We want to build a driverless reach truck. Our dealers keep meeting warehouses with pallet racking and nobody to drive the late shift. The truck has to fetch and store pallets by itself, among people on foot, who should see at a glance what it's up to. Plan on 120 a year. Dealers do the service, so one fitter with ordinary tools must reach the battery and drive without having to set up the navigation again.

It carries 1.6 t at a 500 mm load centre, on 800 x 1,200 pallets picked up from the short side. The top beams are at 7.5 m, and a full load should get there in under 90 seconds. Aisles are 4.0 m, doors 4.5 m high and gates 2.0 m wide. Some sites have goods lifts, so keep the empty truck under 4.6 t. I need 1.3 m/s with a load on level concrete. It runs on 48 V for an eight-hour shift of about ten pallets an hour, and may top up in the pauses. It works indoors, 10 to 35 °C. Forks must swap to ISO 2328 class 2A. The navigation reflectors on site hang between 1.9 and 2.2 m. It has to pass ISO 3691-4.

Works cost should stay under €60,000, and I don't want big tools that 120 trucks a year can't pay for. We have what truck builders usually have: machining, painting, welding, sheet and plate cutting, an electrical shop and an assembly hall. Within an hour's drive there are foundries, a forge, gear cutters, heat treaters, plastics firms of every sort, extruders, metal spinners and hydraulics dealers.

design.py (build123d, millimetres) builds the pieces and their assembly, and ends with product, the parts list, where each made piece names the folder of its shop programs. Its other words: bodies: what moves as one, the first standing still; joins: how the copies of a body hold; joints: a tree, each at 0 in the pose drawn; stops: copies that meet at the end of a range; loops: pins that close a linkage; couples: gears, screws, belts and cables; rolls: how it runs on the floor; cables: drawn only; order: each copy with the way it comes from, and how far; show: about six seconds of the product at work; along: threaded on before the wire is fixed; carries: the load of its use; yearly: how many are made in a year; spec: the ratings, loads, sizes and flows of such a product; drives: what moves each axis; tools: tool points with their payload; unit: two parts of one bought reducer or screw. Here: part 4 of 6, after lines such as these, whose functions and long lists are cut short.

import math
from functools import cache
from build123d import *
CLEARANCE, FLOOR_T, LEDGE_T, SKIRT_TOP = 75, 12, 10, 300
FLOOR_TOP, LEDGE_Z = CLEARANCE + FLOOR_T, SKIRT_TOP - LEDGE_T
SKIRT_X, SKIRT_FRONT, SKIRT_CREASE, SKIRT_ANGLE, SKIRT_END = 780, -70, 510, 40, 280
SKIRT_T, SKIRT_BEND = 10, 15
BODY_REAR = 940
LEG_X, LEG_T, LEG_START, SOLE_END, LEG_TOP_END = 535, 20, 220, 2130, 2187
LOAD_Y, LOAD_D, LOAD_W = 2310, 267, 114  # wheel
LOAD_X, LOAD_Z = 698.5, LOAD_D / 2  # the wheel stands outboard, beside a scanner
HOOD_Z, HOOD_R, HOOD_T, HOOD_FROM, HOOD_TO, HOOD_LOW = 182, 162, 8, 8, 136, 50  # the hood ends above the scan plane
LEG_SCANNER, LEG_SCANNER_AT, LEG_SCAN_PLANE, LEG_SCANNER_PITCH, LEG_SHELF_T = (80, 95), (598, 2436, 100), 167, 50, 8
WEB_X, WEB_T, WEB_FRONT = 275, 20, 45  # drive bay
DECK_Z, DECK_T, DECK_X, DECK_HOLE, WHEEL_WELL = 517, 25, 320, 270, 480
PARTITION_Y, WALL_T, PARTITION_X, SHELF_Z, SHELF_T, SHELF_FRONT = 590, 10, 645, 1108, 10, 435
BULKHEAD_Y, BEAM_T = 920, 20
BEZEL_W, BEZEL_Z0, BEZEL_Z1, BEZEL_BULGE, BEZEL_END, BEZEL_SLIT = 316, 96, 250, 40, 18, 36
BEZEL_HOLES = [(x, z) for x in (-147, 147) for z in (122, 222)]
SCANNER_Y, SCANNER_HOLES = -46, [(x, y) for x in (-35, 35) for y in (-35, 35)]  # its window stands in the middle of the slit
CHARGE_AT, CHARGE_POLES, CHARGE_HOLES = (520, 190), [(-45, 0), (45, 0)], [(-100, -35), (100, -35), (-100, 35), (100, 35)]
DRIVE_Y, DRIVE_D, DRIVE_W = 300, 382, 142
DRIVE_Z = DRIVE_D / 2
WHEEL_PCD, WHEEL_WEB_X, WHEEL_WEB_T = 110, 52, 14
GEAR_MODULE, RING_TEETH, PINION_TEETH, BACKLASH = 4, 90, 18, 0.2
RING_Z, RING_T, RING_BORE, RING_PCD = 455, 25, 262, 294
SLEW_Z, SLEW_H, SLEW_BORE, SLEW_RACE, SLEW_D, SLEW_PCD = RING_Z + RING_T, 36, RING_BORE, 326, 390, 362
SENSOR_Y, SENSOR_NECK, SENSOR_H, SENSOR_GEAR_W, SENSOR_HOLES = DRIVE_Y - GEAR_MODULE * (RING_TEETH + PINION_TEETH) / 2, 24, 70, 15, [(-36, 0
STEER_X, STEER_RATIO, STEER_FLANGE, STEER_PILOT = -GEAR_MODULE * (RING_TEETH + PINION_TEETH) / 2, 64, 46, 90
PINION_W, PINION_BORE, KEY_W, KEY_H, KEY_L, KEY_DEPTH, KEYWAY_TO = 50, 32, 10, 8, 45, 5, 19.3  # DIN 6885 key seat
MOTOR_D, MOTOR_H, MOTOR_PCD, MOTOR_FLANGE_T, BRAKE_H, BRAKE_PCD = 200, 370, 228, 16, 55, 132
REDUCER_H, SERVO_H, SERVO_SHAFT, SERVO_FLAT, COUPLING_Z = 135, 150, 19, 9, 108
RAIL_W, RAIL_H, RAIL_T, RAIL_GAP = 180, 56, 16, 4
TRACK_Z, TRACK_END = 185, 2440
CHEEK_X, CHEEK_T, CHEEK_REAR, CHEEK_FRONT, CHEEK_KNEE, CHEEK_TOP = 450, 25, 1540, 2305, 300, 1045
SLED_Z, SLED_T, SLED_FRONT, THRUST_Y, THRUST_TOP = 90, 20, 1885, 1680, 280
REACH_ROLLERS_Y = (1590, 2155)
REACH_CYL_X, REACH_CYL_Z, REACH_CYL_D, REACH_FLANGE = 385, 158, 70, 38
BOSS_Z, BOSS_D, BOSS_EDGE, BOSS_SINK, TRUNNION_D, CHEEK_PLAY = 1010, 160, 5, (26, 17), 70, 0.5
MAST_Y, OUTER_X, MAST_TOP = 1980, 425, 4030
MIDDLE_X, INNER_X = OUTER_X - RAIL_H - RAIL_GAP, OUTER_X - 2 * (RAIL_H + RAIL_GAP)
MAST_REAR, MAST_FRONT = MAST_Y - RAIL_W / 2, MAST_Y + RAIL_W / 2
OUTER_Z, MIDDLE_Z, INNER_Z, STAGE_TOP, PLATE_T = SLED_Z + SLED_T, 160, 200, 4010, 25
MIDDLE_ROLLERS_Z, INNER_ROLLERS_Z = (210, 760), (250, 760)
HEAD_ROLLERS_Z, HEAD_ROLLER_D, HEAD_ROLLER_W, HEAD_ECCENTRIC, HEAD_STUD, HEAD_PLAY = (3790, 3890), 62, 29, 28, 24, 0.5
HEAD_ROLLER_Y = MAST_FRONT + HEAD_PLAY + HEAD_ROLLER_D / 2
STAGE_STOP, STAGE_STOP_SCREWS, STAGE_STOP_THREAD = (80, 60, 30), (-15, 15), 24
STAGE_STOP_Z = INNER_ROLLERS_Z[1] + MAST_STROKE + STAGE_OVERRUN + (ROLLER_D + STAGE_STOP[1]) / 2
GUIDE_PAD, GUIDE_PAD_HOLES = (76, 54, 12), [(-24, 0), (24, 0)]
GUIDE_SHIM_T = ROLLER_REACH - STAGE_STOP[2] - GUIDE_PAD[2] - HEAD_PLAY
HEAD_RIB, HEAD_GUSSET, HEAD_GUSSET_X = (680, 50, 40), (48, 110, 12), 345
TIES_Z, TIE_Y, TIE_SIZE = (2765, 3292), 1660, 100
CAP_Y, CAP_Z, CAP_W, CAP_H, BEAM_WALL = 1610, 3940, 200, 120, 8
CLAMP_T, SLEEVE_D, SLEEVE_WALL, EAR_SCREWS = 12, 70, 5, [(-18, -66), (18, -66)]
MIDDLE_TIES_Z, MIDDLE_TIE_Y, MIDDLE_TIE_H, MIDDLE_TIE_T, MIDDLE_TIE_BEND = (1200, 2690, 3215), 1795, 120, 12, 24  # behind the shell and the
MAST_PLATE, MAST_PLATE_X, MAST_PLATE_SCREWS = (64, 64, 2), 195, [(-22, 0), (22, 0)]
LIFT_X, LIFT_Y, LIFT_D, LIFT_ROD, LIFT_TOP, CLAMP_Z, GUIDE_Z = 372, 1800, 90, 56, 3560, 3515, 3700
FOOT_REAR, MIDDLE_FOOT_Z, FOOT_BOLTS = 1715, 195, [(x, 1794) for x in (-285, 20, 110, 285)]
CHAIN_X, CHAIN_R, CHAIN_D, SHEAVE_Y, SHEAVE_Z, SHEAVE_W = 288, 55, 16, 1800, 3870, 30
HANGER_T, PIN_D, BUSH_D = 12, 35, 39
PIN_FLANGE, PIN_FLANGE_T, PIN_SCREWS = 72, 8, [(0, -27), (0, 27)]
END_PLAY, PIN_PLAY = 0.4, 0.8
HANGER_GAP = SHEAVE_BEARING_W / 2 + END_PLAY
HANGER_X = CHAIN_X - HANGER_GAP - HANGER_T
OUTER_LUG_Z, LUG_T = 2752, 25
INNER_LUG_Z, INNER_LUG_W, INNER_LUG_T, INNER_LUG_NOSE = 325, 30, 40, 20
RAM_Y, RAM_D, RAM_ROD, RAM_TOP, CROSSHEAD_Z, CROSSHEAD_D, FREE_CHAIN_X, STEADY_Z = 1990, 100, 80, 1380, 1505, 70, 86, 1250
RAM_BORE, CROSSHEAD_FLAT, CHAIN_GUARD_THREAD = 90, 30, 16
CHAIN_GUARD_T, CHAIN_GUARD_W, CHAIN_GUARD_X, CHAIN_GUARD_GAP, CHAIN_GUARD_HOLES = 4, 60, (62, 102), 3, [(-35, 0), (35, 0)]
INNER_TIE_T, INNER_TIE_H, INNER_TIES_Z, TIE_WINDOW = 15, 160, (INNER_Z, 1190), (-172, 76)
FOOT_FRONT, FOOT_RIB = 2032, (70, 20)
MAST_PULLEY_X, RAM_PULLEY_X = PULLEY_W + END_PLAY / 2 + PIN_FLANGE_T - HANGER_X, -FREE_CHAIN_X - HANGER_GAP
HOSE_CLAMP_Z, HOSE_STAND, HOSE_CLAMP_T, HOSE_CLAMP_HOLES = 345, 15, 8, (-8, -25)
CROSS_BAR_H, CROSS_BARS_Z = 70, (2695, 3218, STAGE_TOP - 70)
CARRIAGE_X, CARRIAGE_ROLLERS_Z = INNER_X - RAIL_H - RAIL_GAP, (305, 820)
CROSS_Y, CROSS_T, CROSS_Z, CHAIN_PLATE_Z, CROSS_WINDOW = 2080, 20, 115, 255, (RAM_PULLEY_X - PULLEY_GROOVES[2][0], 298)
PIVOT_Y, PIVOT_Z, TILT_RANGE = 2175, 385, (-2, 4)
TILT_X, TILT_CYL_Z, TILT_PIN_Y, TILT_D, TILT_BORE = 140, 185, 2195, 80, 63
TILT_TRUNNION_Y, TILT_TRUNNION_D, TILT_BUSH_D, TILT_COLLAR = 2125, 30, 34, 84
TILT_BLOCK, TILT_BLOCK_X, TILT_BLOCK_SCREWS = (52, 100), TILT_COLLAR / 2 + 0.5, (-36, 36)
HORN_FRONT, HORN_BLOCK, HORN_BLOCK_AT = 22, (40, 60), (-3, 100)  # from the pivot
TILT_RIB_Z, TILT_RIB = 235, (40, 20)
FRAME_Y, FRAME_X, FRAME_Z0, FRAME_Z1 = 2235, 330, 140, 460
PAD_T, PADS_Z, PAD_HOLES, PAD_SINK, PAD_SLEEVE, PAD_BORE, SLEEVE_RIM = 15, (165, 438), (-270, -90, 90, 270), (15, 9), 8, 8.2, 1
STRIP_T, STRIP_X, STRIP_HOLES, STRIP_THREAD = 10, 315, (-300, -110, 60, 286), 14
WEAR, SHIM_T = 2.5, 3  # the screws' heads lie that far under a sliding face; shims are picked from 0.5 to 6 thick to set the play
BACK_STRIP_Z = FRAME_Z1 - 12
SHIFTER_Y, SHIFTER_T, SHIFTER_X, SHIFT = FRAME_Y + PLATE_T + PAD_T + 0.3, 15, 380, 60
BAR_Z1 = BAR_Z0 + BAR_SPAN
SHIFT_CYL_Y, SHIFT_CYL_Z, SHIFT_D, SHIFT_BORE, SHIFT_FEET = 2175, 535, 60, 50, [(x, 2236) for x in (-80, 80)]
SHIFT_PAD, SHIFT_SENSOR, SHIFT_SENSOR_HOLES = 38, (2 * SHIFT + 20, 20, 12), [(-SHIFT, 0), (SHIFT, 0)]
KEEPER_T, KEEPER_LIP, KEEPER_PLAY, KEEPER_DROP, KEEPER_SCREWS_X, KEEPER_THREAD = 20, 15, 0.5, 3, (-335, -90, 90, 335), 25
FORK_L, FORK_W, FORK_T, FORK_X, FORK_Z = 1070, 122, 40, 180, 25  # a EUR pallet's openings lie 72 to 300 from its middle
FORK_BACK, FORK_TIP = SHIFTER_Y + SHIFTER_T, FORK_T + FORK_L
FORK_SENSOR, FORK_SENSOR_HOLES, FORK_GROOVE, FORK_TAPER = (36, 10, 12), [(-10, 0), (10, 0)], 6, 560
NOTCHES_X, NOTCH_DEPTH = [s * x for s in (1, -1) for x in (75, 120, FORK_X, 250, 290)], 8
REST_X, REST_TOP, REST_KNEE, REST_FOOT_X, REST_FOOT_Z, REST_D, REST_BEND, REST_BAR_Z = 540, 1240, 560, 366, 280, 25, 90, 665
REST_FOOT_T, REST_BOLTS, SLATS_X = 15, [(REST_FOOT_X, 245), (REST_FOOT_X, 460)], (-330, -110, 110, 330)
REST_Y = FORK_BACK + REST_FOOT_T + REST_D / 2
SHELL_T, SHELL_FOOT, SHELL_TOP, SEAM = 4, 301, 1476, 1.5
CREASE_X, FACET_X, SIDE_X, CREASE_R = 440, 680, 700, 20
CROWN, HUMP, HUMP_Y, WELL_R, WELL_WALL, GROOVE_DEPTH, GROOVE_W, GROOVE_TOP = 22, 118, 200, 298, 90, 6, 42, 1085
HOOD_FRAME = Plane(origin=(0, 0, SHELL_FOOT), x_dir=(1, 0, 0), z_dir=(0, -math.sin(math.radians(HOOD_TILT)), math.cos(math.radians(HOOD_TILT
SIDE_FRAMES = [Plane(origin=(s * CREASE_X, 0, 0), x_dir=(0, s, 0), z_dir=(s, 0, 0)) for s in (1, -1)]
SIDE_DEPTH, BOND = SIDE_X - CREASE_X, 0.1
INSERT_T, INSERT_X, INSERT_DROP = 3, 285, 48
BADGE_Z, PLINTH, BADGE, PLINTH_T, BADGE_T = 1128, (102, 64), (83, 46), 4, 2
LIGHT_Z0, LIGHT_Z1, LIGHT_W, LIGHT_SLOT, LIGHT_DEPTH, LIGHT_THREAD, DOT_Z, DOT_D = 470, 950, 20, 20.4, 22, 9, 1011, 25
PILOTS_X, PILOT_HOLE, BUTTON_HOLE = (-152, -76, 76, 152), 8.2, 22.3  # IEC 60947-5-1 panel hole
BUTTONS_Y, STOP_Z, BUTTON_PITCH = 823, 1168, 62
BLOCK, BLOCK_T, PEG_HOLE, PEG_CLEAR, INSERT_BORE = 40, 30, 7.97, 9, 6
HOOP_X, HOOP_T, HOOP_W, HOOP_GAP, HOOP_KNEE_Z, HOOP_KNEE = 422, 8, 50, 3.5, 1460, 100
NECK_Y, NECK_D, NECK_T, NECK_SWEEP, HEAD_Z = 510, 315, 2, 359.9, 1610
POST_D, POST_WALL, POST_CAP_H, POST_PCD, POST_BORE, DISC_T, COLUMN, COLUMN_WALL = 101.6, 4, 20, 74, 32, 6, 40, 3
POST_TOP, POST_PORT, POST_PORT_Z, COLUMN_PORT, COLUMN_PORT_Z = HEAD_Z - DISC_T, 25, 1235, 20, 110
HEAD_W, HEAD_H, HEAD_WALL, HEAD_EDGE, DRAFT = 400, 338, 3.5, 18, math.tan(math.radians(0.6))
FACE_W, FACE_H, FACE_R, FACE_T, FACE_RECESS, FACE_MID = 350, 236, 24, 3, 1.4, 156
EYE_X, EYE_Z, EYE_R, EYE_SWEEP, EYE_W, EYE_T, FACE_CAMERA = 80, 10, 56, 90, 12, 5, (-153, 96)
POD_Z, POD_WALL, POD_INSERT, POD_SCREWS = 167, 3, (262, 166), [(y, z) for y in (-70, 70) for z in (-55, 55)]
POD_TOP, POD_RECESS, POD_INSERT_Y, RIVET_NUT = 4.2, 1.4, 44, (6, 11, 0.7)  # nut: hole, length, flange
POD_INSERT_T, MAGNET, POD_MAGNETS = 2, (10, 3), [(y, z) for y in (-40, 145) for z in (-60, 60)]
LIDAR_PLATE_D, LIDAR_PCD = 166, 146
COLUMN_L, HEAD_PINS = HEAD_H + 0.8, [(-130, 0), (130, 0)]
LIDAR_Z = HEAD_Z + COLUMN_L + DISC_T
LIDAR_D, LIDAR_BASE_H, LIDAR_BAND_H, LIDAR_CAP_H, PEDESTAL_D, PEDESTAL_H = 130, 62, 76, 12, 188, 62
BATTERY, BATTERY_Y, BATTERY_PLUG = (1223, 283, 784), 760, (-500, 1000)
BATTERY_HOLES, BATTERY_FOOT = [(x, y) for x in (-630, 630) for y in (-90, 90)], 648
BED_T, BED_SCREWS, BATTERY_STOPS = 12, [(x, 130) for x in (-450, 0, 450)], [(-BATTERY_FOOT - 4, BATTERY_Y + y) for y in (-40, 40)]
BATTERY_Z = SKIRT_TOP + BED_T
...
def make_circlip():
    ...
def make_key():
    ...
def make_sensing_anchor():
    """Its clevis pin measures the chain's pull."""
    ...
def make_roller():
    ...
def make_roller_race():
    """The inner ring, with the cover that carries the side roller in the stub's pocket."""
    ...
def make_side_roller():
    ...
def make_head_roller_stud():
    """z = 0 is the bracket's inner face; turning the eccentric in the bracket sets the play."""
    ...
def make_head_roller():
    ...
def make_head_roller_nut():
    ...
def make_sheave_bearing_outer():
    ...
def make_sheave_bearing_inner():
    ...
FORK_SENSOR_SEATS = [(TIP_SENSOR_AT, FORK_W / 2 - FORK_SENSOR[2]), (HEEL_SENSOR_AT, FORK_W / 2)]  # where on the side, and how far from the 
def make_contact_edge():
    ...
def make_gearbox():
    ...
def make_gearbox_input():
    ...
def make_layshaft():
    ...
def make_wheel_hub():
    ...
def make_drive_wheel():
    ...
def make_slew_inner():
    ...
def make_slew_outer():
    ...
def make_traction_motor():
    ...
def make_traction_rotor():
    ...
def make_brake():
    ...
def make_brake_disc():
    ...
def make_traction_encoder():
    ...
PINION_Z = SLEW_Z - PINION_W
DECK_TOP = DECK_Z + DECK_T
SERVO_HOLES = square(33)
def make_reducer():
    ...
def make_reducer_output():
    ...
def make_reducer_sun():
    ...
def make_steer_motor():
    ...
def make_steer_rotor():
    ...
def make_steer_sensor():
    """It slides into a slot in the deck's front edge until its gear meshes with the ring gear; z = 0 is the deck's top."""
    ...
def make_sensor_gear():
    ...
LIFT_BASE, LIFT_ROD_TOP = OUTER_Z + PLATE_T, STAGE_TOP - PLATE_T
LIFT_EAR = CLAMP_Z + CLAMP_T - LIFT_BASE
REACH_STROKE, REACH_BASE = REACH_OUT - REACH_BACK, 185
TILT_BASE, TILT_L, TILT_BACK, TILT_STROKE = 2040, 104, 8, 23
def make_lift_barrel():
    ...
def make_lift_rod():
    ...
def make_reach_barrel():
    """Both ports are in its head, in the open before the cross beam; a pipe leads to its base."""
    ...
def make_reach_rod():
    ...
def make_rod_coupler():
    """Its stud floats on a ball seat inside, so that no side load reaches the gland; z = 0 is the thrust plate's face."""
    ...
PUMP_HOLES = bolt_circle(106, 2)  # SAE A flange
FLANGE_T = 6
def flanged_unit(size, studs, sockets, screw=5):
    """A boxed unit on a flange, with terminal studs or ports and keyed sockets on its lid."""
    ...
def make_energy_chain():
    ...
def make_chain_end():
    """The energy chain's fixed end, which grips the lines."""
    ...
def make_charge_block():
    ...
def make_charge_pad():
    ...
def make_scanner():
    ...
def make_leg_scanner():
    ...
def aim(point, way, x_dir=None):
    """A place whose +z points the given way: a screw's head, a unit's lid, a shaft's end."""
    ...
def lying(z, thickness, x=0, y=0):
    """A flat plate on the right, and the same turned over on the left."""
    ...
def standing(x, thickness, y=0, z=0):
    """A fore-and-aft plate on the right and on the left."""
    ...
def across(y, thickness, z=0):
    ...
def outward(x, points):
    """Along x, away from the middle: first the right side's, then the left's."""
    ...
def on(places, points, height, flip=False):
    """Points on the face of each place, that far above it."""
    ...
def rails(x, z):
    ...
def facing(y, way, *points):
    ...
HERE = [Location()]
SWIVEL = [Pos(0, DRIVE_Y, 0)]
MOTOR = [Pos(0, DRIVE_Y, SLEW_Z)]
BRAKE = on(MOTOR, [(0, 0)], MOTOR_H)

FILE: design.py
STEER = [Pos(STEER_X, DRIVE_Y, DECK_TOP)]
STEER_SHAFT = [STEER[0] * Rot(0, 0, 180 / PINION_TEETH)]
SERVO = on(STEER, [(0, 0)], REDUCER_H)
LOAD_WHEELS = outward(LOAD_X, [(LOAD_Y, LOAD_Z)])
LOAD_BEARINGS = [place * Pos(0, 0, z) for place in LOAD_WHEELS for z in (BEARING_SPAN / 2 - BEARING_W, -BEARING_SPAN / 2)]
LOAD_AXLES = outward(LEG_X + 2, [(LOAD_Y, LOAD_Z)])
LEG_SCANNERS = [Pos(s * LEG_SCANNER_AT[0], *LEG_SCANNER_AT[1:]) for s in SIDES]
STEER_SENSOR = [Pos(0, SENSOR_Y, DECK_TOP)]
SIDE_SCANNERS = [*CORNER_PLACES, *FLANK_PLACES]
ENERGY_CHAIN, CHAIN_END = facing(THRUST_Y, BACK, (CARRIER_X, CARRIER_HIGH)), [Pos(CARRIER_X, CARRIER_FIXED, FLOOR_TOP)]
ROLLER_BEDS = [Pos(0, BATTERY_Y, SKIRT_TOP) * Rot(0, 0, angle) for angle in (0, 180)]
ROLLERS = {"reach": [place * Rot(0, 0, 90) for place in outward(CHEEK_X + CHEEK_T, [(y, TRACK_Z) for y in REACH_ROLLERS_Y])], "middle mast": outward(MIDDLE_X, [(MAST_Y, z) for z in MIDDLE_ROLLERS_Z]),
           "inner mast": outward(INNER_X, [(MAST_Y, z) for z in INNER_ROLLERS_Z]), "carriage": outward(CARRIAGE_X, [(MAST_Y, z) for z in CARRIAGE_ROLLERS_Z])}
ALL_ROLLERS = [place for group in ROLLERS.values() for place in group]
HEAD_ROLLERS = [place for x, z in zip((OUTER_X, MIDDLE_X), HEAD_ROLLERS_Z) for place in outward(x - RAIL_H, [(HEAD_ROLLER_Y, z)])]
STAGE_STOPS = [aim((s * (x - RAIL_T), MAST_FRONT - RAIL_T - STAGE_STOP[0] / 2, STAGE_STOP_Z), (-s, 0, 0)) for x in (OUTER_X, MIDDLE_X) for s in SIDES]
GUIDE_PADS = on(STAGE_STOPS, [(0, 0)], STAGE_STOP[2] + GUIDE_SHIM_T)
CARRIAGE_STOPS = [aim((s * (INNER_X - RAIL_T), MAST_Y, CARRIAGE_STOP_Z), (-s, 0, 0), UP) for s in SIDES]
TRUNNION_BLOCKS = [place for x in TILT_BLOCKS_X for place in standing(x, PLATE_T, TILT_TRUNNION_Y, TILT_CYL_Z)]
SHEAVES = [*outward(CHAIN_X - SHEAVE_W / 2, [(SHEAVE_Y, SHEAVE_Z)]), *outward(FREE_CHAIN_X - SHEAVE_W / 2, [(RAM_Y, CROSSHEAD_Z)])]
SHEAVE_BEARINGS = on(SHEAVES, [(0, 0)], SHEAVE_W / 2)
SHEAVE_PINS = outward(HANGER_X, [(SHEAVE_Y, SHEAVE_Z)])
PULLEYS = [aim((MAST_PULLEY_X, SHEAVE_Y, SHEAVE_Z), LEFT), aim((RAM_PULLEY_X, RAM_Y, CROSSHEAD_Z), LEFT)]
HOSE_CLAMPS = [aim((MAST_PULLEY_X, TIE_Y + TIE_SIZE / 2, TIES_Z[0]), AHEAD, LEFT), aim((MAST_PULLEY_X, MAST_REAR, HOSE_CLAMP_Z), BACK, LEFT),
               aim((RAM_PULLEY_X, MAST_REAR + INNER_TIE_T, HOSE_CLAMP_Z), AHEAD, LEFT), aim((RAM_PULLEY_X, CROSS_Y, HOSE_CLAMP_Z), BACK, LEFT)]
ANCHORS = [Pos(s * x, y, z) for x, y, z in ((CHAIN_X, SHEAVE_Y - CHAIN_R, OUTER_LUG_Z), (CHAIN_X, SHEAVE_Y + CHAIN_R, INNER_LUG_Z), (FREE_CHAIN_X, RAM_Y - CHAIN_R, STEADY_Z), (FREE_CHAIN_X, RAM_Y + CHAIN_R, CHAIN_PLATE_Z)) for s in SIDES]
SENSING_ANCHORS = [place * Rot(0, 0, 180 * (k % 2)) for k, place in enumerate([*ANCHORS[:2], *ANCHORS[4:6]])]  # the fixed end of each chain
PIVOTS = outward(CARRIAGE_X - PLATE_T, [(PIVOT_Y, PIVOT_Z)])
PIVOT_PINS = [aim((s * (EAR_X + PLATE_T), PIVOT_Y, PIVOT_Z), (-s, 0, 0)) for s in SIDES]
CLEVIS = outward(TILT_X - CLEVIS_GRIP / 2, [(TILT_PIN_Y, TILT_CYL_Z)])
CIRCLIPS = [*on(SHEAVE_PINS[1:], [(0, 0)], PULLEY_END - 0.05, True), aim((CROSSHEAD_ENDS[1] + 0.05, RAM_Y, CROSSHEAD_Z), RIGHT), aim((CROSSHEAD_ENDS[0] - 0.05, RAM_Y, CROSSHEAD_Z), LEFT),
            *on(CLEVIS, [(0, 0)], CLEVIS_GRIP + PIN_PLAY + 0.05)]
LIFT_CYLINDERS = [Pos(s * LIFT_X, LIFT_Y, LIFT_BASE) for s in SIDES]
RATING_PLATE = facing(MIDDLE_TIE_Y, BACK, (MAST_PLATE_X, MIDDLE_TIES_Z[1] + MAST_PLATE_AT[1]))
REACH_CYLINDER, TILT_CYLINDERS = facing(REACH_BASE, AHEAD, (REACH_CYL_X, REACH_CYL_Z)), facing(TILT_BASE, AHEAD, *mirrored([(TILT_X, TILT_CYL_Z)]))
PADS = facing(FRAME_Y + PLATE_T, AHEAD, *[(0, z) for z in PADS_Z])
STRIPS = [Pos(0, FRAME_Y + PLATE_T / 2, FRAME_Z1), aim((0, FRAME_Y - SHIM_T, BACK_STRIP_Z), BACK, LEFT)]  # one bears the load's weight, the other its pull
STROKE_SENSOR = [Pos(0, SHIFT_CYL_Y, SHIFT_CYL_Z + SHIFT_PAD)]
FORKS = [Pos(s * FORK_X, FORK_BACK, FORK_Z) for s in SIDES]
FORK_SENSORS = [aim((s * (FORK_X - out), FORK_BACK + y, FORK_Z + z), (-s, 0, 0)) for (y, z), out in FORK_SENSOR_SEATS for s in SIDES]  # tips, then heels
PANEL_FACE = PARTITION_Y - PANEL_T
UNITS = {  # size, studs, sockets, places
    "Inverter": (INVERTER, 5, 3, facing(PANEL_FACE, BACK, *INVERTERS_AT)),
    "Steer driver": (STEER_DRIVER, 3, 3, facing(PANEL_FACE, BACK, STEER_DRIVER_AT)),
    "Converter": (CONVERTER, 2, 4, facing(PANEL_FACE, BACK, CONVERTER_AT)),
    "Contactor": (CONTACTOR, 2, 1, facing(PANEL_FACE, BACK, *CONTACTORS_AT)),
    "Precharge resistor": (FUSE, 2, 0, facing(PANEL_FACE, BACK, PRECHARGE_AT)),
    "Main fuse": (FUSE, 2, 0, facing(PANEL_FACE, BACK, FUSE_AT)),
    "Steer fuse": (FUSE, 2, 0, facing(PANEL_FACE, BACK, STEER_FUSE_AT)),
    "Control fuse": (FUSE, 2, 0, facing(PANEL_FACE, BACK, CONTROL_FUSE_AT)),
    "Computer": (COMPUTER, 0, 12, [Pos(*COMPUTER_AT, SHELF_Z + SHELF_T)]),
    "Safety controller": (SAFETY, 0, len(SAFETY_PLUGS), [Pos(*SAFETY_AT, SHELF_Z + SHELF_T)]),
    "Radio": (RADIO, 0, 1, [Pos(*RADIO_AT, SHELF_Z + SHELF_T)]),
    "Valve block": (VALVES, 0, 2, facing(PARTITION_Y, BACK, VALVES_AT)),
    "Manifold": (MANIFOLD, 4, 5, [Pos(*MANIFOLD_AT, LIFT_BASE)]),
    "Selector valve": (SELECTOR, 6, 1, facing(CROSS_Y + CROSS_T, AHEAD, SELECTOR_AT)),
    "Fork hub": (FORK_HUB, 0, len(HUB_PLUGS), facing(CROSS_Y + CROSS_T, AHEAD, FORK_HUB_AT)),
    "Inclinometer": (INCLINOMETER, 0, 1, facing(FRAME_Y, BACK, INCLINOMETER_AT)),
    "Mast switch": (MAST_SWITCH, 1, 1, [Pos(*MAST_SWITCH_AT, LIFT_BASE)]),
    "Sounder": (SOUNDER, 0, 1, facing(BULKHEAD_Y + WALL_T, AHEAD, SOUNDER_AT)),
    "Fork camera": (CAMERA, 2, 1, facing(CROSS_Y + CROSS_T, AHEAD, CAMERA_AT)),
    "Draw wire encoder": (DRAW_WIRE, 1, 1, [*facing(BODY_REAR, AHEAD, REACH_WIRE_AT), Pos(*MAST_WIRE_AT, LIFT_BASE), Pos(*FREE_WIRE_AT, INNER_Z)]),
}


def make_unit(name):
    return flanged_unit(*UNITS[name][:3])


def unit_screws(*names):
    return [place for name in names for place in on(UNITS[name][3], unit_holes(UNITS[name][0]), FLANGE_T)]


PUMP_MOTOR = [Pos(*PUMP_AT, SKIRT_TOP + PUMP_MOUNT_H)]
CHARGER = [aim((-SKIRT_X, *CHARGE_AT), LEFT)]
LINK_CLAMP = [Pos(LINK_CLAMP_X, SHELF_FRONT, SHELF_Z + SHELF_T)]
IO_PLACE = facing(PANEL_FACE - BOARD_SPACER, BACK, IO_AT)
LAMP_PLACE = [LIGHT_BACK.offset(-BOARD_SPACER - BOARD_T).location]
LAMP_POINTS = [(x, 0) for x in LAMP_HOLES]
INSERT_FACE = [BROW.offset(BOND + INSERT_T).location]
PILOTS = on(INSERT_FACE, [(x, 0) for x in PILOTS_X], 0)
STOPS, SIDE_BUTTONS = outward(SIDE_X, [(BUTTONS_Y, STOP_Z)]), [aim((SIDE_X, *p), RIGHT) for p in BUTTONS]
PENDANT = [aim((-SIDE_X, *LEFT_HOLES[1]), LEFT)]
BROW_STACK = BOND + INSERT_T + SHELL_T
FACE_PLACE = [HEAD_PLACE * FACE.offset(BOND - FACE_RECESS).location]
DISPLAY_PLACE = [HEAD_PLACE * aim((0, DISPLAY_Y, DISPLAY_Z), AHEAD, LEFT)]
PODS = outward(HEAD_W / 2, [(NECK_Y, HEAD_Z + POD_Z)])
POD_NUT_PLACES = [aim((s * HEAD_W / 2, NECK_Y + y, HEAD_Z + z), (s, 0, 0)) for y, z in POD_NUTS for s in SIDES]
LIDAR = [Pos(0, NECK_Y, LIDAR_Z)]

PLACES = {
    # Chassis
    "Floor": [Pos(0, 0, CLEARANCE)],
    "Leg sole": lying(CLEARANCE, FLOOR_T),
    "Web": standing(WEB_X, WEB_T),
    "Cross beam": [across(BULKHEAD_Y, BEAM_T)],
    "Leg inner": standing(LEG_X, LEG_T),
    "Leg outer": standing(SKIRT_X - LEG_T, LEG_T)[:1],
    "Leg outer left": standing(SKIRT_X - LEG_T, LEG_T)[1:],
    "Skirt": [Pos(0, 0, FLOOR_TOP)],
    "Ledge": [Pos(0, 0, LEDGE_Z)],
    "Leg top": lying(LEDGE_Z, LEDGE_T, LEG_X, BODY_REAR),
    "Wheel hood": [place * Rot(0, 0, HOOD_FROM) for place in standing(LEG_X, SKIRT_X - LEG_X, LOAD_Y, HOOD_Z)],
    "Track": [aim((s * LEG_X, BODY_REAR, TRACK_Z), AHEAD, (0, 0, -s)) for s in SIDES],
    "Partition": [across(PARTITION_Y, WALL_T)],
    "Deck": [Pos(0, 0, DECK_Z)],
    "Deck screw": on(HERE, DECK_SCREWS, DECK_TOP),
    "Bulkhead": [across(BULKHEAD_Y, WALL_T)],
    "Shelf": [Pos(0, 0, SHELF_Z)],
    "Hoop": standing(HOOP_X, HOOP_T),
    "Neck post": [Pos(0, NECK_Y, SHELF_Z + SHELF_T)],
    "Post cap": [Pos(0, NECK_Y, POST_TOP - POST_CAP_H)],
    "Track stop": standing(LEG_X - RAIL_T - PLATE_T, PLATE_T, TRACK_END - STOP_L / 2, TRACK_Z),
    "Stop screw": [aim((s * (LEG_X - RAIL_T - PLATE_T), TRACK_END - STOP_L / 2, TRACK_Z + z), (-s, 0, 0)) for s in SIDES for z in STOP_SCREWS],
    "Contact edge": [Pos(0, 0, CLEARANCE - 5)],
    "Scanner": [Pos(0, SCANNER_Y, FLOOR_TOP)],
    "Scanner screw": on([Pos(0, SCANNER_Y, CLEARANCE)], SCANNER_HOLES, 0, True),
    "Scanner shelf": lying(LEG_SCANNER_AT[2] - LEG_SHELF_T, LEG_SHELF_T, *LEG_SCANNER_AT[:2]),
    "Leg scanner": LEG_SCANNERS,
    "Leg scanner screw": on(LEG_SCANNERS, LEG_SCANNER_HOLES, -LEG_SHELF_T, True),
    "Scanner bezel": [Pos(0, SKIRT_FRONT, BEZEL_Z0)],
    "Bezel screw": facing(SKIRT_FRONT + SKIRT_T, AHEAD, *BEZEL_HOLES),
    "Charge block": CHARGER,
    "Charge pad": on(CHARGER, CHARGE_POLES, 14),
    "Charge nut": on(CHARGER, CHARGE_POLES, 0, True),
    "Charge screw": on(CHARGER, CHARGE_HOLES, 9),
    # Load wheels
    "Load wheel": LOAD_WHEELS,
    "Wheel bearing outer": LOAD_BEARINGS,
    "Wheel bearing inner": LOAD_BEARINGS,
    "Bearing spacer": on(LOAD_WHEELS, [(0, 0)], BEARING_W - BEARING_SPAN / 2),
    "Wheel spacer": on(LOAD_WHEELS, [(0, 0)], -BEARING_SPAN / 2 - WHEEL_SPACER[0][2]),
    "Wheel washer": on(LOAD_WHEELS, [(0, 0)], BEARING_SPAN / 2),
    "Load axle": LOAD_AXLES,
    "Axle screw": on(LOAD_AXLES, AXLE_SCREWS, AXLE[1][2]),
    # Drive unit
    "Gearbox": SWIVEL,
    "Gearbox input": SWIVEL,
    "Layshaft": SWIVEL,
    "Wheel hub": SWIVEL,
    "Drive wheel": [aim((0, DRIVE_Y, DRIVE_Z), RIGHT)],
    "Wheel screw": on([aim((0, DRIVE_Y, DRIVE_Z), RIGHT)], bolt_circle(WHEEL_PCD, 6), WHEEL_WEB_X - WHEEL_WEB_T, True),
    "Ring gear": [Pos(0, DRIVE_Y, RING_Z)],
    "Slew inner ring": MOTOR,
    "Slew outer ring": MOTOR,
    "Ring screw": on(MOTOR, bolt_circle(RING_PCD, 8, 22.5), SLEW_H - 11),
    "Slew screw": on(SWIVEL, bolt_circle(SLEW_PCD, 8, 22.5), DECK_TOP),
    "Traction motor": MOTOR,
    "Traction rotor": MOTOR,
    "Motor screw": on(MOTOR, bolt_circle(MOTOR_PCD, 6, 30), MOTOR_FLANGE_T),
    "Brake": BRAKE,
    "Brake disc": BRAKE,
    "Brake screw": on(BRAKE, bolt_circle(BRAKE_PCD, 3, 60), BRAKE_H),
    "Traction encoder": on(BRAKE, [(0, 0)], BRAKE_H),
    "Encoder screw": on(BRAKE, bolt_circle(72, 2, 90), BRAKE_H + 4),
    # Steering drive
    "Steer reducer": STEER,
    "Reducer output": STEER_SHAFT,
    "Reducer sun": STEER,
    "Coupling screw": [STEER[0] * aim((0, -SERVO_FLAT - 5, COUPLING_Z), BACK)],
    "Reducer screw": on(STEER, square(STEER_FLANGE), 12),
    "Steer motor": SERVO,
    "Steer rotor": SERVO,
    "Servo screw": on(SERVO, SERVO_HOLES, 10),
    "Key": [STEER_SHAFT[0] * aim((PINION_BORE / 2 - KEY_DEPTH, 0, PINION_Z - DECK_TOP + PINION_W / 2), RIGHT, UP)],
    "Pinion": on(STEER_SHAFT, [(0, 0)], PINION_Z - DECK_TOP),
    "Pinion washer": on(STEER, [(0, 0)], PINION_Z - DECK_TOP - PINION_WASHER[0][2]),
    "Pinion screw": on(STEER, [(0, 0)], PINION_Z - DECK_TOP - PINION_WASHER[0][2], True),
    "Steer sensor": STEER_SENSOR,
    "Sensor gear": [STEER_SENSOR[0] * Rot(0, 0, 90)],
    "Steer sensor screw": on(STEER_SENSOR, SENSOR_HOLES, FLANGE_T),
    # Reach carriage
    "Cheek": standing(CHEEK_X, CHEEK_T),
    "Sled floor": [Pos(0, 0, SLED_Z)],
    "Thrust plate": [across(THRUST_Y, SLED_T)],
    "Roller stub": ALL_ROLLERS,
    "Roller race": ALL_ROLLERS,
    "Roller": ALL_ROLLERS,
    "Side roller": ALL_ROLLERS,
    "Reach barrel": REACH_CYLINDER,
    "Reach rod": REACH_CYLINDER,
    "Reach screw": on(REACH_CYLINDER, square(REACH_FLANGE), BODY_REAR - REACH_BASE + 20),
    "Rod coupler": facing(THRUST_Y, AHEAD, (REACH_CYL_X, REACH_CYL_Z)),
    "Rod nut": facing(THRUST_Y + SLED_T, AHEAD, (REACH_CYL_X, REACH_CYL_Z)),
    "Energy chain": ENERGY_CHAIN,
    "Chain end": CHAIN_END,
    "Energy chain screw": [*on(ENERGY_CHAIN, CARRIER_SCREWS, FLANGE_T), *on(CHAIN_END, CARRIER_FOOT_SCREWS, FLANGE_T)],
    # Outer mast
    "Outer rail": rails(OUTER_X, OUTER_Z),
    "Mast foot": [Pos(0, 0, OUTER_Z)],
    "Tie cheek": [place for z in TIES_Z for place in standing(CHEEK_X, PLATE_T, TIE_Y, z)],
    "Tie beam": [aim((-CHEEK_X, TIE_Y, z), RIGHT) for z in TIES_Z],
    "Cheek pad": [place for z in (*TIES_Z, CAP_Z) for place in standing(OUTER_X, CHEEK_X - OUTER_X, MAST_Y, z)],
    "Cap cheek": standing(CHEEK_X, PLATE_T, CAP_Y, CAP_Z),
    "Cap beam": [aim((-CHEEK_X, CAP_Y, CAP_Z), RIGHT)],
    "Cylinder clamp": lying(CLAMP_Z, CLAMP_T, LIFT_X, LIFT_Y),
    "Outer lug": ANCHORS[:2],
    "Trunnion": outward(OUTER_X, [(MAST_Y, BOSS_Z)]),
    "Boss cap": outward(CHEEK_X + CHEEK_T + CHEEK_PLAY, [(MAST_Y, BOSS_Z)]),
    "Boss screw": outward(CHEEK_X + CHEEK_T + CHEEK_PLAY + BOSS[0][2] - BOSS_SINK[1], [(MAST_Y, BOSS_Z)]),
    "Foot screw": on(HERE, FOOT_BOLTS, LIFT_BASE),
    "Lift barrel": LIFT_CYLINDERS,
    "Lift rod": LIFT_CYLINDERS,
    "Barrel screw": on(LIFT_CYLINDERS, [(0, 0)], -PLATE_T, True),
    "Ear screw": on(LIFT_CYLINDERS, EAR_SCREWS, LIFT_EAR + CLAMP_T),
    "Rod screw": on(LIFT_CYLINDERS, [(0, 0)], STAGE_TOP - LIFT_BASE),
    "Head bracket": [place for x, z in zip((OUTER_X, MIDDLE_X), HEAD_ROLLERS_Z) for place in standing(x - RAIL_H, PLATE_T, HEAD_ROLLER_Y, z)],
    "Head roller stud": HEAD_ROLLERS,
    "Head roller": HEAD_ROLLERS,
    "Head roller nut": on(HEAD_ROLLERS, [(0, 0)], PLATE_T),
    "Stage stop": STAGE_STOPS,
    "Stage stop screw": facing(MAST_FRONT, AHEAD, *[(s * (x - inset), z) for x in (OUTER_X, MIDDLE_X) for s in SIDES for inset, z in STAGE_STOP_HOLES]),
    "Guide shim": on(STAGE_STOPS, [(0, 0)], STAGE_STOP[2]),
    "Guide pad": GUIDE_PADS,
    "Guide pad screw": on(GUIDE_PADS, GUIDE_PAD_HOLES, GUIDE_PAD[2] - WEAR),
    # Middle mast
    "Middle rail": rails(MIDDLE_X, MIDDLE_Z),
    "Middle foot": [Pos(0, 0, MIDDLE_FOOT_Z)],
    "Middle tie": [Pos(0, 0, z) for z in MIDDLE_TIES_Z[::2]],
    "Plate tie": [Pos(0, 0, MIDDLE_TIES_Z[1])],
    "Mast plate": RATING_PLATE,
    "Mast plate screw": on(RATING_PLATE, MAST_PLATE_SCREWS, MAST_PLATE[2]),
    "Middle head": [Pos(0, 0, LIFT_ROD_TOP)],
    "Head rib": [Pos(0, LIFT_Y, STAGE_TOP)],
    "Head gusset": standing(HEAD_GUSSET_X, HEAD_GUSSET[2], MAST_REAR, LIFT_ROD_TOP),
    "Hanger": [place for x in (HANGER_X, CHAIN_X + HANGER_GAP) for place in standing(x, HANGER_T, SHEAVE_Y, SHEAVE_Z)],
    "Rod sleeve": [Pos(s * LIFT_X, LIFT_Y, GUIDE_Z) for s in SIDES],
    "Rod guide": lying(GUIDE_Z - CLAMP_T, CLAMP_T, LIFT_X, LIFT_Y),
    "Sheave": SHEAVES,
    "Sheave bearing outer": SHEAVE_BEARINGS,
    "Sheave bearing inner": SHEAVE_BEARINGS,
    "Hose pulley": PULLEYS,
    "Sheave pin": SHEAVE_PINS[:1],
    "Pulley pin": SHEAVE_PINS[1:],
    "Pin screw": on([*SHEAVE_PINS, *PIVOT_PINS], PIN_SCREWS, -PIN_FLANGE_T, True),
    "Circlip": CIRCLIPS,
    "Sensing anchor": SENSING_ANCHORS,
    "Chain anchor": ANCHORS[2:4],
    "Short anchor": ANCHORS[6:],
    "Hose clamp": HOSE_CLAMPS,
    "Clamp screw": on(HOSE_CLAMPS, [(u, 0) for u in HOSE_CLAMP_HOLES], HOSE_CLAMP_T),
    "Anchor nut": on(ANCHORS, [(0, 0)], 0, True),
    "Anchor lock nut": [*on(ANCHORS[:2], [(0, 0)], LUG_T), *on(ANCHORS[2:4], [(0, 0)], INNER_LUG_T), *on(ANCHORS[4:], [(0, 0)], LUG_T)],
    # Inner mast
    "Inner rail": rails(INNER_X, INNER_Z),
    "Inner foot": [Pos(0, 0, INNER_Z - PLATE_T)],
    "Foot rib": [across(FOOT_FRONT - FOOT_RIB[1] - 6, FOOT_RIB[1], INNER_Z - PLATE_T)],
    "Inner tie": [across(MAST_REAR, INNER_TIE_T, INNER_TIES_Z[0])],
    "Upper tie": [across(MAST_REAR, INNER_TIE_T, INNER_TIES_Z[1])],
    "Cross bar": [across(MAST_REAR, INNER_TIE_T, z) for z in CROSS_BARS_Z],
    "Inner lug": [place * Rot(0, 0, 90) for place in ANCHORS[2:4]],
    "Ram steady": [Pos(0, RAM_Y, STEADY_Z)],
    "Free barrel": [Pos(0, RAM_Y, INNER_Z)],
    "Free ram": [Pos(0, RAM_Y, INNER_Z)],
    "Ram base screw": [aim((0, RAM_Y, INNER_Z - PLATE_T), DOWN)],
    "Crosshead": [aim((0, RAM_Y, CROSSHEAD_Z), RIGHT)],

    "Crosshead screw": [Pos(0, RAM_Y, CROSSHEAD_Z + CROSSHEAD_SEAT)],
    "Chain guard": [Pos(0, RAM_Y, CROSSHEAD_Z)],
    "Chain guard screw": on([Pos(0, RAM_Y, CROSSHEAD_Z)], CHAIN_GUARD_HOLES, CROSSHEAD_FLAT + CHAIN_GUARD_T),
    "Carriage stop": CARRIAGE_STOPS,
    "Carriage stop screw": on(CARRIAGE_STOPS, [(0, y) for y in STOP_SCREWS], PLATE_T),
    # Fork carriage
    "Carriage side": standing(CARRIAGE_X - PLATE_T, PLATE_T),
    "Carriage low plate": [across(CROSS_Y, CROSS_T)],
    "Carriage rib": [Pos(0, CROSS_Y + CROSS_T, CROSS_Z)],
    "Carriage top plate": [across(CROSS_Y, CROSS_T)],
    "Chain plate": [Pos(0, 0, CHAIN_PLATE_Z)],
    "Tilt barrel": TILT_CYLINDERS,
    "Tilt rod": TILT_CYLINDERS,
    "Trunnion block": TRUNNION_BLOCKS,
    "Trunnion bush": TRUNNION_BLOCKS,
    "Tilt screw": facing(CROSS_Y + CROSS_T + TILT_BLOCK[0], AHEAD, *TILT_SCREWS),
    "Tilt plate": [across(FRAME_Y, PLATE_T)],
    "Tilt ear": standing(EAR_X, PLATE_T, PIVOT_Y, PIVOT_Z),
    "Pivot lug": standing(PIVOT_LUG_X, PLATE_T, PIVOT_Y, PIVOT_Z),
    "Horn block": [Pos(x, PIVOT_Y + HORN_BLOCK_AT[0], PIVOT_Z + HORN_BLOCK_AT[1]) for x in (PIVOT_LUG_X + PLATE_T, -EAR_X)],
    "Tilt rib": [Pos(0, FRAME_Y, TILT_RIB_Z)],
    "Tilt lug": [place for x in (-CLEVIS_GRIP / 2, CLEVIS_GRIP / 2 - CROSS_T) for place in standing(TILT_X + x, CROSS_T, TILT_PIN_Y, TILT_CYL_Z)],
    "Pivot boss": PIVOTS,
    "Pivot bush": PIVOTS,
    "Pivot pin": PIVOT_PINS,
    "Clevis pin": CLEVIS,
    "Slide pad": PADS,
    "Pad sleeve": on(PADS, [(x, 0) for x in PAD_HOLES], 0),
    "Pad screw": on(PADS, [(x, 0) for x in PAD_HOLES], PAD_T - PAD_SINK[1] + SLEEVE_RIM),
    "Slide strip": STRIPS,
    "Strip shim": on(STRIPS[1:], [(0, 0)], -SHIM_T),
    "Strip screw": on(STRIPS, STRIP_POINTS, STRIP_T - WEAR),
    "Fork carrier": [across(SHIFTER_Y, SHIFTER_T)],
    "Hook bar": [Pos(0, 0, HOOK_Z)],
    "Hook lip": [across(HOOK_REAR, HOOK_LIP[1], HOOK_Z - HOOK_LIP[0])],
    "Keeper bar": [Pos(0, 0, KEEPER_TOP - KEEPER_T)],
    "Keeper shim": facing(KEEPER_FRONT, AHEAD, *KEEPER_SCREWS),
    "Keeper screw": facing(FORK_BACK, AHEAD, *KEEPER_SCREWS),
    "Keeper lip": [Pos(0, KEEPER_REAR, KEEPER_TOP)],
    "Shift barrel": [Pos(0, SHIFT_CYL_Y, SHIFT_CYL_Z)],
    "Shift rod": [Pos(0, SHIFT_CYL_Y, SHIFT_CYL_Z)],
    "Shift sensor": STROKE_SENSOR,
    "Shift sensor screw": on(STROKE_SENSOR, SHIFT_SENSOR_HOLES, SHIFT_SENSOR[2]),
    "Shift foot screw": on(HERE, SHIFT_FEET, HOOK_Z + PLATE_T + 18),
    "Shift rod screw": outward(SHIFT_ROD_X, [(SHIFT_CYL_Y, SHIFT_CYL_Z)]),
    "Fork": FORKS,
    "Fork lock": on(FORKS, [(0, -SHIFTER_T / 2 - 2)], BAR_Z1 - NOTCH_DEPTH - FORK_Z + 40),
    "Fork sensor": FORK_SENSORS,
    "Fork sensor screw": on(FORK_SENSORS, FORK_SENSOR_HOLES, FORK_SENSOR[2] - 4),
    "Backrest": [across(REST_Y, 0)],
    "Backrest foot": [across(FORK_BACK, REST_FOOT_T), aim((0, FORK_BACK, 0), AHEAD, LEFT)],
    "Backrest bar": [across(REST_Y - 5, 10, REST_BAR_Z)],
    "Backrest slat": [aim((x, REST_Y + 3, REST_BAR_Z + 10), BACK, UP) for x in SLATS_X],
    "Tube plug": [aim((s * REST_FOOT_X, REST_Y, REST_FOOT_Z), DOWN) for s in SIDES],
    "Backrest screw": facing(FORK_BACK + REST_FOOT_T, AHEAD, *mirrored(REST_BOLTS)),
    # Battery, hydraulics and electrics
    "Roller bed": ROLLER_BEDS,
    "Bed screw": on(ROLLER_BEDS, BED_SCREWS, BED_T),
    "Battery stop": on(HERE, BATTERY_STOPS, LEDGE_Z),
    "Battery": [Pos(0, BATTERY_Y, BATTERY_Z)],
    "Battery screw": on([Pos(0, BATTERY_Y, BATTERY_Z)], BATTERY_HOLES, 10),
    "Battery catch": on(ROLLER_BEDS[:1], [CATCH_AT], BED_T),
    "Catch screw": on(ROLLER_BEDS[:1], moved(CATCH_SCREWS, CATCH_AT), BED_T + CATCH[2]),
    "Pump mount": on(PUMP_MOTOR, square(PUMP_FOOT), -PUMP_MOUNT_H),
    "Pump motor": PUMP_MOTOR,
    "Pump foot screw": on(PUMP_MOTOR, square(PUMP_FOOT), 14),
    "Pump": on(PUMP_MOTOR, [(0, 0)], PUMP_MOTOR_H),
    "Pump screw": on(PUMP_MOTOR, PUMP_HOLES, PUMP_MOTOR_H + 14),
    "Oil tank": [Pos(*TANK_AT, SKIRT_TOP)],
    "Tank screw": on([Pos(*TANK_AT, SKIRT_TOP)], TANK_HOLES, 8),
    "Valve block": UNITS["Valve block"][3],
    "Valve screw": unit_screws("Valve block"),
    "Electronics plate": [across(PANEL_FACE, PANEL_T)],
    "Plate screw": facing(PANEL_FACE, BACK, *PANEL_SCREWS),
    "Inverter": UNITS["Inverter"][3],
    "Steer driver": UNITS["Steer driver"][3],
    "Converter": UNITS["Converter"][3],
    "Contactor": UNITS["Contactor"][3],
    "Precharge resistor": UNITS["Precharge resistor"][3],
    "Main fuse": UNITS["Main fuse"][3],
    "Steer fuse": UNITS["Steer fuse"][3],
    "Control fuse": UNITS["Control fuse"][3],
    "Panel screw": unit_screws("Inverter", "Steer driver", "Converter", "Contactor", "Precharge resistor", "Main fuse", "Steer fuse", "Control fuse"),
    "IO board": IO_PLACE,
    "Board spacer": [*on(IO_PLACE, IO_HOLES, -BOARD_SPACER), *on(LAMP_PLACE, LAMP_POINTS, BOARD_T)],
    "Board screw": [*on(IO_PLACE, IO_HOLES, BOARD_T), *on(LAMP_PLACE, LAMP_POINTS, 0, True)],
    "Computer": UNITS["Computer"][3],
    "Safety controller": UNITS["Safety controller"][3],
    "Radio": UNITS["Radio"][3],
    "Shelf screw": unit_screws("Computer", "Safety controller", "Radio"),
    "Sounder": UNITS["Sounder"][3],
    "Sounder screw": unit_screws("Sounder"),
    "Fan": facing(BULKHEAD_Y, BACK, FAN_AT),
    "Fan guard": facing(BULKHEAD_Y - FAN_T, BACK, FAN_AT),
    "Fan screw": facing(BULKHEAD_Y - FAN_T - GUARD_T, BACK, *square(FAN_PITCH / 2, FAN_AT)),
    "Ledge grommet": [Pos(*HOSE_HOLE, SKIRT_TOP)],
    "Beam grommet": facing(BULKHEAD_Y, BACK, HOSE_WINDOW),
    "Sled grommet": facing(THRUST_Y + SLED_T, AHEAD, SLED_WINDOW),
    "Round grommet": [Pos(*WIRE_LEAD, SKIRT_TOP), *facing(BODY_REAR, AHEAD, WIRE_HOLE), *facing(BULKHEAD_Y + WALL_T, AHEAD, SOUNDER_LEAD), *on(HERE, mirrored([FLANK_LEAD]), SKIRT_TOP)],
    "Side scanner": SIDE_SCANNERS,
    "Side scanner screw": on(SIDE_SCANNERS, SIDE_SCANNER_HOLES, FLANGE_T),
    "Link clamp": LINK_CLAMP,
    "Link clamp screw": on(LINK_CLAMP, LINK_CLAMP_HOLES, FLANGE_T),
    "Manifold": UNITS["Manifold"][3],
    "Selector valve": UNITS["Selector valve"][3],
    "Fork camera": UNITS["Fork camera"][3],
    "Fork hub": UNITS["Fork hub"][3],
    "Mast switch": UNITS["Mast switch"][3],
    "Inclinometer": UNITS["Inclinometer"][3],
    "Draw wire encoder": UNITS["Draw wire encoder"][3],
    "Unit screw": unit_screws("Draw wire encoder", "Manifold", "Selector valve", "Fork camera", "Fork hub", "Mast switch", "Inclinometer"),
    # Shell
    "Hood": [HOOD_FRAME.location],
    "Hood cover": HERE,
    "Side shell right": [SIDE_FRAMES[0].location],
    "Side shell left": [SIDE_FRAMES[1].location],
    "Top insert": HERE,
    "Badge plinth": [on_front(BADGE_Z, BOND).location],
    "Badge": [on_front(BADGE_Z, BOND + PLINTH_T).location],
    "Light strip": [LIGHT_PLACE],
    "Light dot": [on_front(DOT_Z, 2.2 - GROOVE_DEPTH - DOT[0][2]).location],
    "Lamp board": LAMP_PLACE,
    "Screw block": facing(BULKHEAD_Y, BACK, *REAR_SCREWS),
    "Shell insert": facing(BULKHEAD_Y, AHEAD, *REAR_SCREWS),
    "Shell screw": facing(BULKHEAD_Y + WALL_T, AHEAD, *REAR_SCREWS),
    "Peg block": [Pos(*p, SKIRT_TOP) * Rot(0, 0, 90 * (k > 1)) for k, p in enumerate(PEGS)],
    "Peg": on(HERE, PEGS[2:], LEDGE_Z),
    "Hood sleeve": on(HERE, PEGS[:2], SKIRT_TOP),
    "Hood screw": on(HERE, PEGS[:2], SKIRT_TOP + BLOCK + SLEEVE_RIM),
    "Stop button": STOPS,
    "Push button": SIDE_BUTTONS,
    "Key switch": INSERT_FACE,
    "Pendant socket": PENDANT,
    "Button nut": [*on([*STOPS, *SIDE_BUTTONS], [(0, 0)], -SHELL_T, True), *on(INSERT_FACE, [(0, 0)], -BROW_STACK, True), *on(PENDANT, [(0, 0)], -SHELL_T, True)],
    "Pilot lamp": PILOTS,
    "Pilot nut": on(PILOTS, [(0, 0)], -BROW_STACK, True),
    # Neck and head
    "Neck disc": [Pos(0, NECK_Y, POST_TOP)],
    "Neck drum": [Pos(0, NECK_Y, NECK_Z) * Rot(0, 0, 90)],
    "Neck dowel": on([HEAD_PLACE], NECK_DOWELS, -16),
    "Head pin": on([HEAD_PLACE], HEAD_PINS, -DISC_T),
    "Head column": [HEAD_PLACE],
    "Lidar plate": on(LIDAR, [(0, 0)], -DISC_T),
    "Neck screw": on([HEAD_PLACE], bolt_circle(POST_PCD, 4), 0),
    "Head front": [HEAD_PLACE],
    "Head rear": [HEAD_PLACE],
    "Rivet nut": POD_NUT_PLACES,
    "Face window": FACE_PLACE,
    "Eye": on(FACE_PLACE, EYES, -1),
    "Face camera": on(FACE_PLACE, [FACE_CAMERA], 1),
    "Display": DISPLAY_PLACE,
    "Display screw": on(DISPLAY_PLACE, unit_holes(DISPLAY), 4),
    "Pod": PODS,
    "Pod screw": on(PODS, POD_SCREWS, POD_FLOOR),
    "Pod magnet": on(PODS, POD_MAGNETS, POD_OUT - POD_RECESS + BOND - MAGNET[1]),
    "Pod insert": on(PODS, [(POD_INSERT_Y, 0)], POD_OUT - POD_RECESS + BOND),
    "Lidar": LIDAR,
    "Lidar band": on(LIDAR, [(0, 0)], LIDAR_BASE_H),
    "Lidar cap": on(LIDAR, [(0, 0)], LIDAR_BASE_H + LIDAR_BAND_H),
    "Lidar screw": on(LIDAR, bolt_circle(LIDAR_PCD, 4, 45), 8),
    "Pedestal": on(LIDAR, [(0, 0)], -DISC_T),
    "Pedestal screw": [LIDAR[0] * radial(a).location * Pos(0, PEDESTAL_SCREW_Z - DISC_T, PEDESTAL_SEAT) for a in PEDESTAL_SCREWS],
}
FASTENERS = {
    "Stop screw": "ISO4762 M12x55", "Scanner screw": "ISO10642 M6x20", "Bezel screw": "TAPPING 4.2x22", "Charge nut": "ISO4032 M10",
    "Charge screw": "ISO4762 M6x20", "Axle screw": "ISO4762 M8x20", "Wheel screw": "ISO4762 M12x30", "Ring screw": "ISO4762 M10x65",
    "Slew screw": "ISO4762 M10x45", "Motor screw": "ISO4762 M10x35", "Brake screw": "ISO4762 M8x70", "Encoder screw": "ISO4762 M4x12",
    "Coupling screw": "ISO4026 M5x5", "Reducer screw": "ISO4762 M8x30", "Servo screw": "ISO4762 M5x20", "Pinion screw": "ISO4762 M12x25",
    "Reach screw": "ISO4762 M12x35", "Rod nut": "ISO7040 M20", "Boss screw": "ISO4762 M16x40", "Foot screw": "ISO4762 M16x45",
    "Barrel screw": "ISO10642 M12x45", "Rod screw": "ISO4762 M16x55", "Clamp screw": "ISO4762 M6x16", "Anchor nut": "ISO4032 M16",
    "Anchor lock nut": "ISO4032 M16", "Ram base screw": "ISO4762 M16x45", "Crosshead screw": "ISO4762 M16x90", "Tilt screw": "ISO4762 M10x70",
    "Pad screw": "ISO4762 M6x20", "Strip screw": "ISO10642 M5x20", "Shift foot screw": "ISO4762 M16x40",
    "Fork lock": "ISO4762 M12x40", "Backrest screw": "ISO4762 M10x25", "Battery screw": "ISO4762 M10x30", "Pump foot screw": "ISO4762 M10x25",
    "Pump screw": "ISO4762 M10x30", "Tank screw": "ISO4762 M8x16", "Valve screw": "ISO4762 M8x16", "Plate screw": "ISO4762 M8x20",
    "Panel screw": "ISO4762 M5x14", "Board screw": "ISO4762 M3x14", "Shelf screw": "ISO4762 M5x12", "Fan screw": "ISO4762 M4x45",
    "Side scanner screw": "ISO4762 M6x16", "Unit screw": "ISO4762 M5x16", "Shell insert": "INSERT M5x10", "Shell screw": "ISO4762 M5x20",
    "Peg": "ISO2338 8x30", "Head pin": "ISO2338 8x16", "Neck screw": "ISO4762 M8x20", "Display screw": "TAPPING 4.2x13",
    "Pod screw": "ISO4762 M4x12", "Lidar screw": "ISO4762 M5x14", "Pedestal screw": "ISO4762 M4x25", "Neck dowel": "ISO2338 8x16",
    "Deck screw": "ISO4762 M10x45", "Leg scanner screw": "ISO4762 M5x16", "Steer sensor screw": "ISO4762 M6x20", "Energy chain screw": "ISO4762 M6x16",
    "Ear screw": "ISO4762 M12x25", "Pin screw": "ISO10642 M6x16", "Fork sensor screw": "ISO4762 M3x14", "Bed screw": "ISO10642 M6x20",
    "Mast plate screw": "ISO4762 M4x10", "Shift sensor screw": "ISO4762 M4x20", "Battery stop": "ISO2338 8x30", "Sounder screw": "ISO4762 M5x14",
    "Stage stop screw": "ISO4762 M12x35", "Guide pad screw": "ISO10642 M5x20", "Chain guard screw": "ISO4762 M8x16", "Carriage stop screw": "ISO4762 M12x40",
    "Keeper screw": "ISO10642 M10x40", "Link clamp screw": "ISO4762 M5x16", "Hood screw": "ISO4762 M6x50", "Catch screw": "ISO4762 M6x30",
}


def copies(name, piece=None):
    return [place * (piece or fastener(FASTENERS[name])) for place in PLACES[name]]


if __name__ == "__main__":
    assembly = Compound(children=[
        *copies("Floor", make_floor()),  # Floor
        *copies("Leg sole", make_leg_sole()),  # Leg sole
        *copies("Web", make_web()),  # Web
        *copies("Cross beam", make_cross_beam()),  # Cross beam
        *copies("Leg inner", make_leg_inner()),  # Leg inner
        *copies("Leg outer", make_leg_outer()),  # Leg outer
        *copies("Leg outer left", make_leg_outer_left()),  # Leg outer left
        *copies("Skirt", make_skirt()),  # Skirt
        *copies("Ledge", make_ledge()),  # Ledge
        *copies("Leg top", make_leg_top()),  # Leg top
        *copies("Wheel hood", make_wheel_hood()),  # Wheel hood
        *copies("Track", make_track()),  # Track
        *copies("Partition", make_partition()),  # Partition
        *copies("Deck", make_deck()),  # Deck
        *copies("Deck screw"),  # Deck screw
        *copies("Bulkhead", make_bulkhead()),  # Bulkhead
        *copies("Shelf", make_shelf()),  # Shelf
        *copies("Hoop", make_hoop()),  # Hoop
        *copies("Neck post", make_neck_post()),  # Neck post
        *copies("Post cap", make_post_cap()),  # Post cap
        *copies("Track stop", make_track_stop()),  # Track stop
        *copies("Stop screw"),  # Stop screw
        *copies("Contact edge", make_contact_edge()),  # Contact edge
        *copies("Scanner", make_scanner()),  # Scanner
        *copies("Scanner screw"),  # Scanner screw
        *copies("Scanner shelf", make_scanner_shelf()),  # Scanner shelf
        *copies("Leg scanner", make_leg_scanner()),  # Leg scanner
        *copies("Leg scanner screw"),  # Leg scanner screw
        *copies("Scanner bezel", make_scanner_bezel()),  # Scanner bezel
        *copies("Bezel screw"),  # Bezel screw
        *copies("Charge block", make_charge_block()),  # Charge block
        *copies("Charge pad", make_charge_pad()),  # Charge pad
        *copies("Charge nut"),  # Charge nut
        *copies("Charge screw"),  # Charge screw
        *copies("Load wheel", make_load_wheel()),  # Load wheel
        *copies("Wheel bearing outer", ring(BEARING_RACE + 0.05, BEARING_D + 0.03, BEARING_W)),  # Wheel bearing outer
        *copies("Wheel bearing inner", ring(AXLE_D, BEARING_RACE, BEARING_W)),  # Wheel bearing inner
        *copies("Bearing spacer", make_bearing_spacer()),  # Bearing spacer
        *copies("Wheel spacer", make_wheel_spacer()),  # Wheel spacer
        *copies("Wheel washer", make_wheel_washer()),  # Wheel washer
        *copies("Load axle", make_load_axle()),  # Load axle
        *copies("Axle screw"),  # Axle screw
        *copies("Gearbox", make_gearbox()),  # Gearbox
        *copies("Gearbox input", make_gearbox_input()),  # Gearbox input
        *copies("Layshaft", make_layshaft()),  # Layshaft
        *copies("Wheel hub", make_wheel_hub()),  # Wheel hub
        *copies("Drive wheel", make_drive_wheel()),  # Drive wheel
        *copies("Wheel screw"),  # Wheel screw
        *copies("Ring gear", make_ring_gear()),  # Ring gear
        *copies("Slew inner ring", make_slew_inner()),  # Slew inner ring
        *copies("Slew outer ring", make_slew_outer()),  # Slew outer ring
        *copies("Ring screw"),  # Ring screw
        *copies("Slew screw"),  # Slew screw
        *copies("Traction motor", make_traction_motor()),  # Traction motor
        *copies("Traction rotor", make_traction_rotor()),  # Traction rotor
        *copies("Motor screw"),  # Motor screw
        *copies("Brake", make_brake()),  # Brake
        *copies("Brake disc", make_brake_disc()),  # Brake disc
        *copies("Brake screw"),  # Brake screw
        *copies("Traction encoder", make_traction_encoder()),  # Traction encoder
        *copies("Encoder screw"),  # Encoder screw
        *copies("Steer reducer", make_reducer()),  # Steer reducer
        *copies("Reducer output", make_reducer_output()),  # Reducer output
        *copies("Reducer sun", make_reducer_sun()),  # Reducer sun
        *copies("Coupling screw"),  # Coupling screw
        *copies("Reducer screw"),  # Reducer screw
        *copies("Steer motor", make_steer_motor()),  # Steer motor
        *copies("Steer rotor", make_steer_rotor()),  # Steer rotor
        *copies("Servo screw"),  # Servo screw
        *copies("Key", make_key()),  # Key
        *copies("Pinion", make_pinion()),  # Pinion
        *copies("Pinion washer", make_pinion_washer()),  # Pinion washer
        *copies("Pinion screw"),  # Pinion screw
        *copies("Steer sensor", make_steer_sensor()),  # Steer sensor
        *copies("Steer sensor screw"),  # Steer sensor screw
        *copies("Sensor gear", make_sensor_gear()),  # Sensor gear
        *copies("Cheek", make_cheek()),  # Cheek
        *copies("Sled floor", make_sled_floor()),  # Sled floor
        *copies("Thrust plate", make_thrust_plate()),  # Thrust plate
        *copies("Roller stub", make_roller_stub()),  # Roller stub
        *copies("Roller race", make_roller_race()),  # Roller race
        *copies("Roller", make_roller()),  # Roller
        *copies("Side roller", make_side_roller()),  # Side roller
        *copies("Reach barrel", make_reach_barrel()),  # Reach barrel
        *copies("Reach rod", make_reach_rod()),  # Reach rod
        *copies("Reach screw"),  # Reach screw
        *copies("Rod coupler", make_rod_coupler()),  # Rod coupler
        *copies("Rod nut"),  # Rod nut
        *copies("Energy chain", make_energy_chain()),  # Energy chain
        *copies("Chain end", make_chain_end()),  # Chain end
        *copies("Energy chain screw"),  # Energy chain screw
        *copies("Outer rail", make_outer_rail()),  # Outer rail
        *copies("Mast foot", make_mast_foot()),  # Mast foot
        *copies("Tie cheek", make_tie_cheek()),  # Tie cheek
        *copies("Tie beam", make_tie_beam()),  # Tie beam
        *copies("Cheek pad", make_cheek_pad()),  # Cheek pad
        *copies("Cap cheek", make_cap_cheek()),  # Cap cheek
        *copies("Cap beam", make_cap_beam()),  # Cap beam
        *copies("Cylinder clamp", make_cylinder_clamp()),  # Cylinder clamp
        *copies("Outer lug", make_outer_lug()),  # Outer lug
        *copies("Trunnion", make_trunnion()),  # Trunnion
        *copies("Boss cap", make_boss_cap()),  # Boss cap
        *copies("Boss screw"),  # Boss screw
        *copies("Foot screw"),  # Foot screw
        *copies("Lift barrel", make_lift_barrel()),  # Lift barrel
        *copies("Lift rod", make_lift_rod()),  # Lift rod
        *copies("Barrel screw"),  # Barrel screw
        *copies("Ear screw"),  # Ear screw
        *copies("Rod screw"),  # Rod screw
        *copies("Head bracket", make_head_bracket()),  # Head bracket
        *copies("Head roller stud", make_head_roller_stud()),  # Head roller stud
        *copies("Head roller", make_head_roller()),  # Head roller
        *copies("Head roller nut", make_head_roller_nut()),  # Head roller nut
        *copies("Stage stop", make_stage_stop()),  # Stage stop
        *copies("Stage stop screw"),  # Stage stop screw
        *copies("Guide shim", make_guide_shim()),  # Guide shim
        *copies("Guide pad", make_guide_pad()),  # Guide pad
        *copies("Guide pad screw"),  # Guide pad screw
        *copies("Middle rail", make_middle_rail()),  # Middle rail
        *copies("Middle foot", make_middle_foot()),  # Middle foot
        *copies("Middle tie", make_middle_tie()),  # Middle tie
        *copies("Plate tie", make_plate_tie()),  # Plate tie
        *copies("Mast plate", make_mast_plate()),  # Mast plate
        *copies("Mast plate screw"),  # Mast plate screw
        *copies("Middle head", make_middle_head()),  # Middle head
        *copies("Head rib", make_head_rib()),  # Head rib
        *copies("Head gusset", make_head_gusset()),  # Head gusset
        *copies("Hanger", make_hanger()),  # Hanger
        *copies("Rod sleeve", make_rod_sleeve()),  # Rod sleeve
        *copies("Rod guide", make_rod_guide()),  # Rod guide
        *copies("Sheave", make_sheave()),  # Sheave
        *copies("Sheave bearing outer", make_sheave_bearing_outer()),  # Sheave bearing outer
        *copies("Sheave bearing inner", make_sheave_bearing_inner()),  # Sheave bearing inner
        *copies("Hose pulley", make_hose_pulley()),  # Hose pulley
        *copies("Sheave pin", make_sheave_pin()),  # Sheave pin
        *copies("Pulley pin", make_pulley_pin()),  # Pulley pin
        *copies("Pin screw"),  # Pin screw
        *copies("Circlip", make_circlip()),  # Circlip
        *copies("Sensing anchor", make_sensing_anchor()),  # Sensing anchor
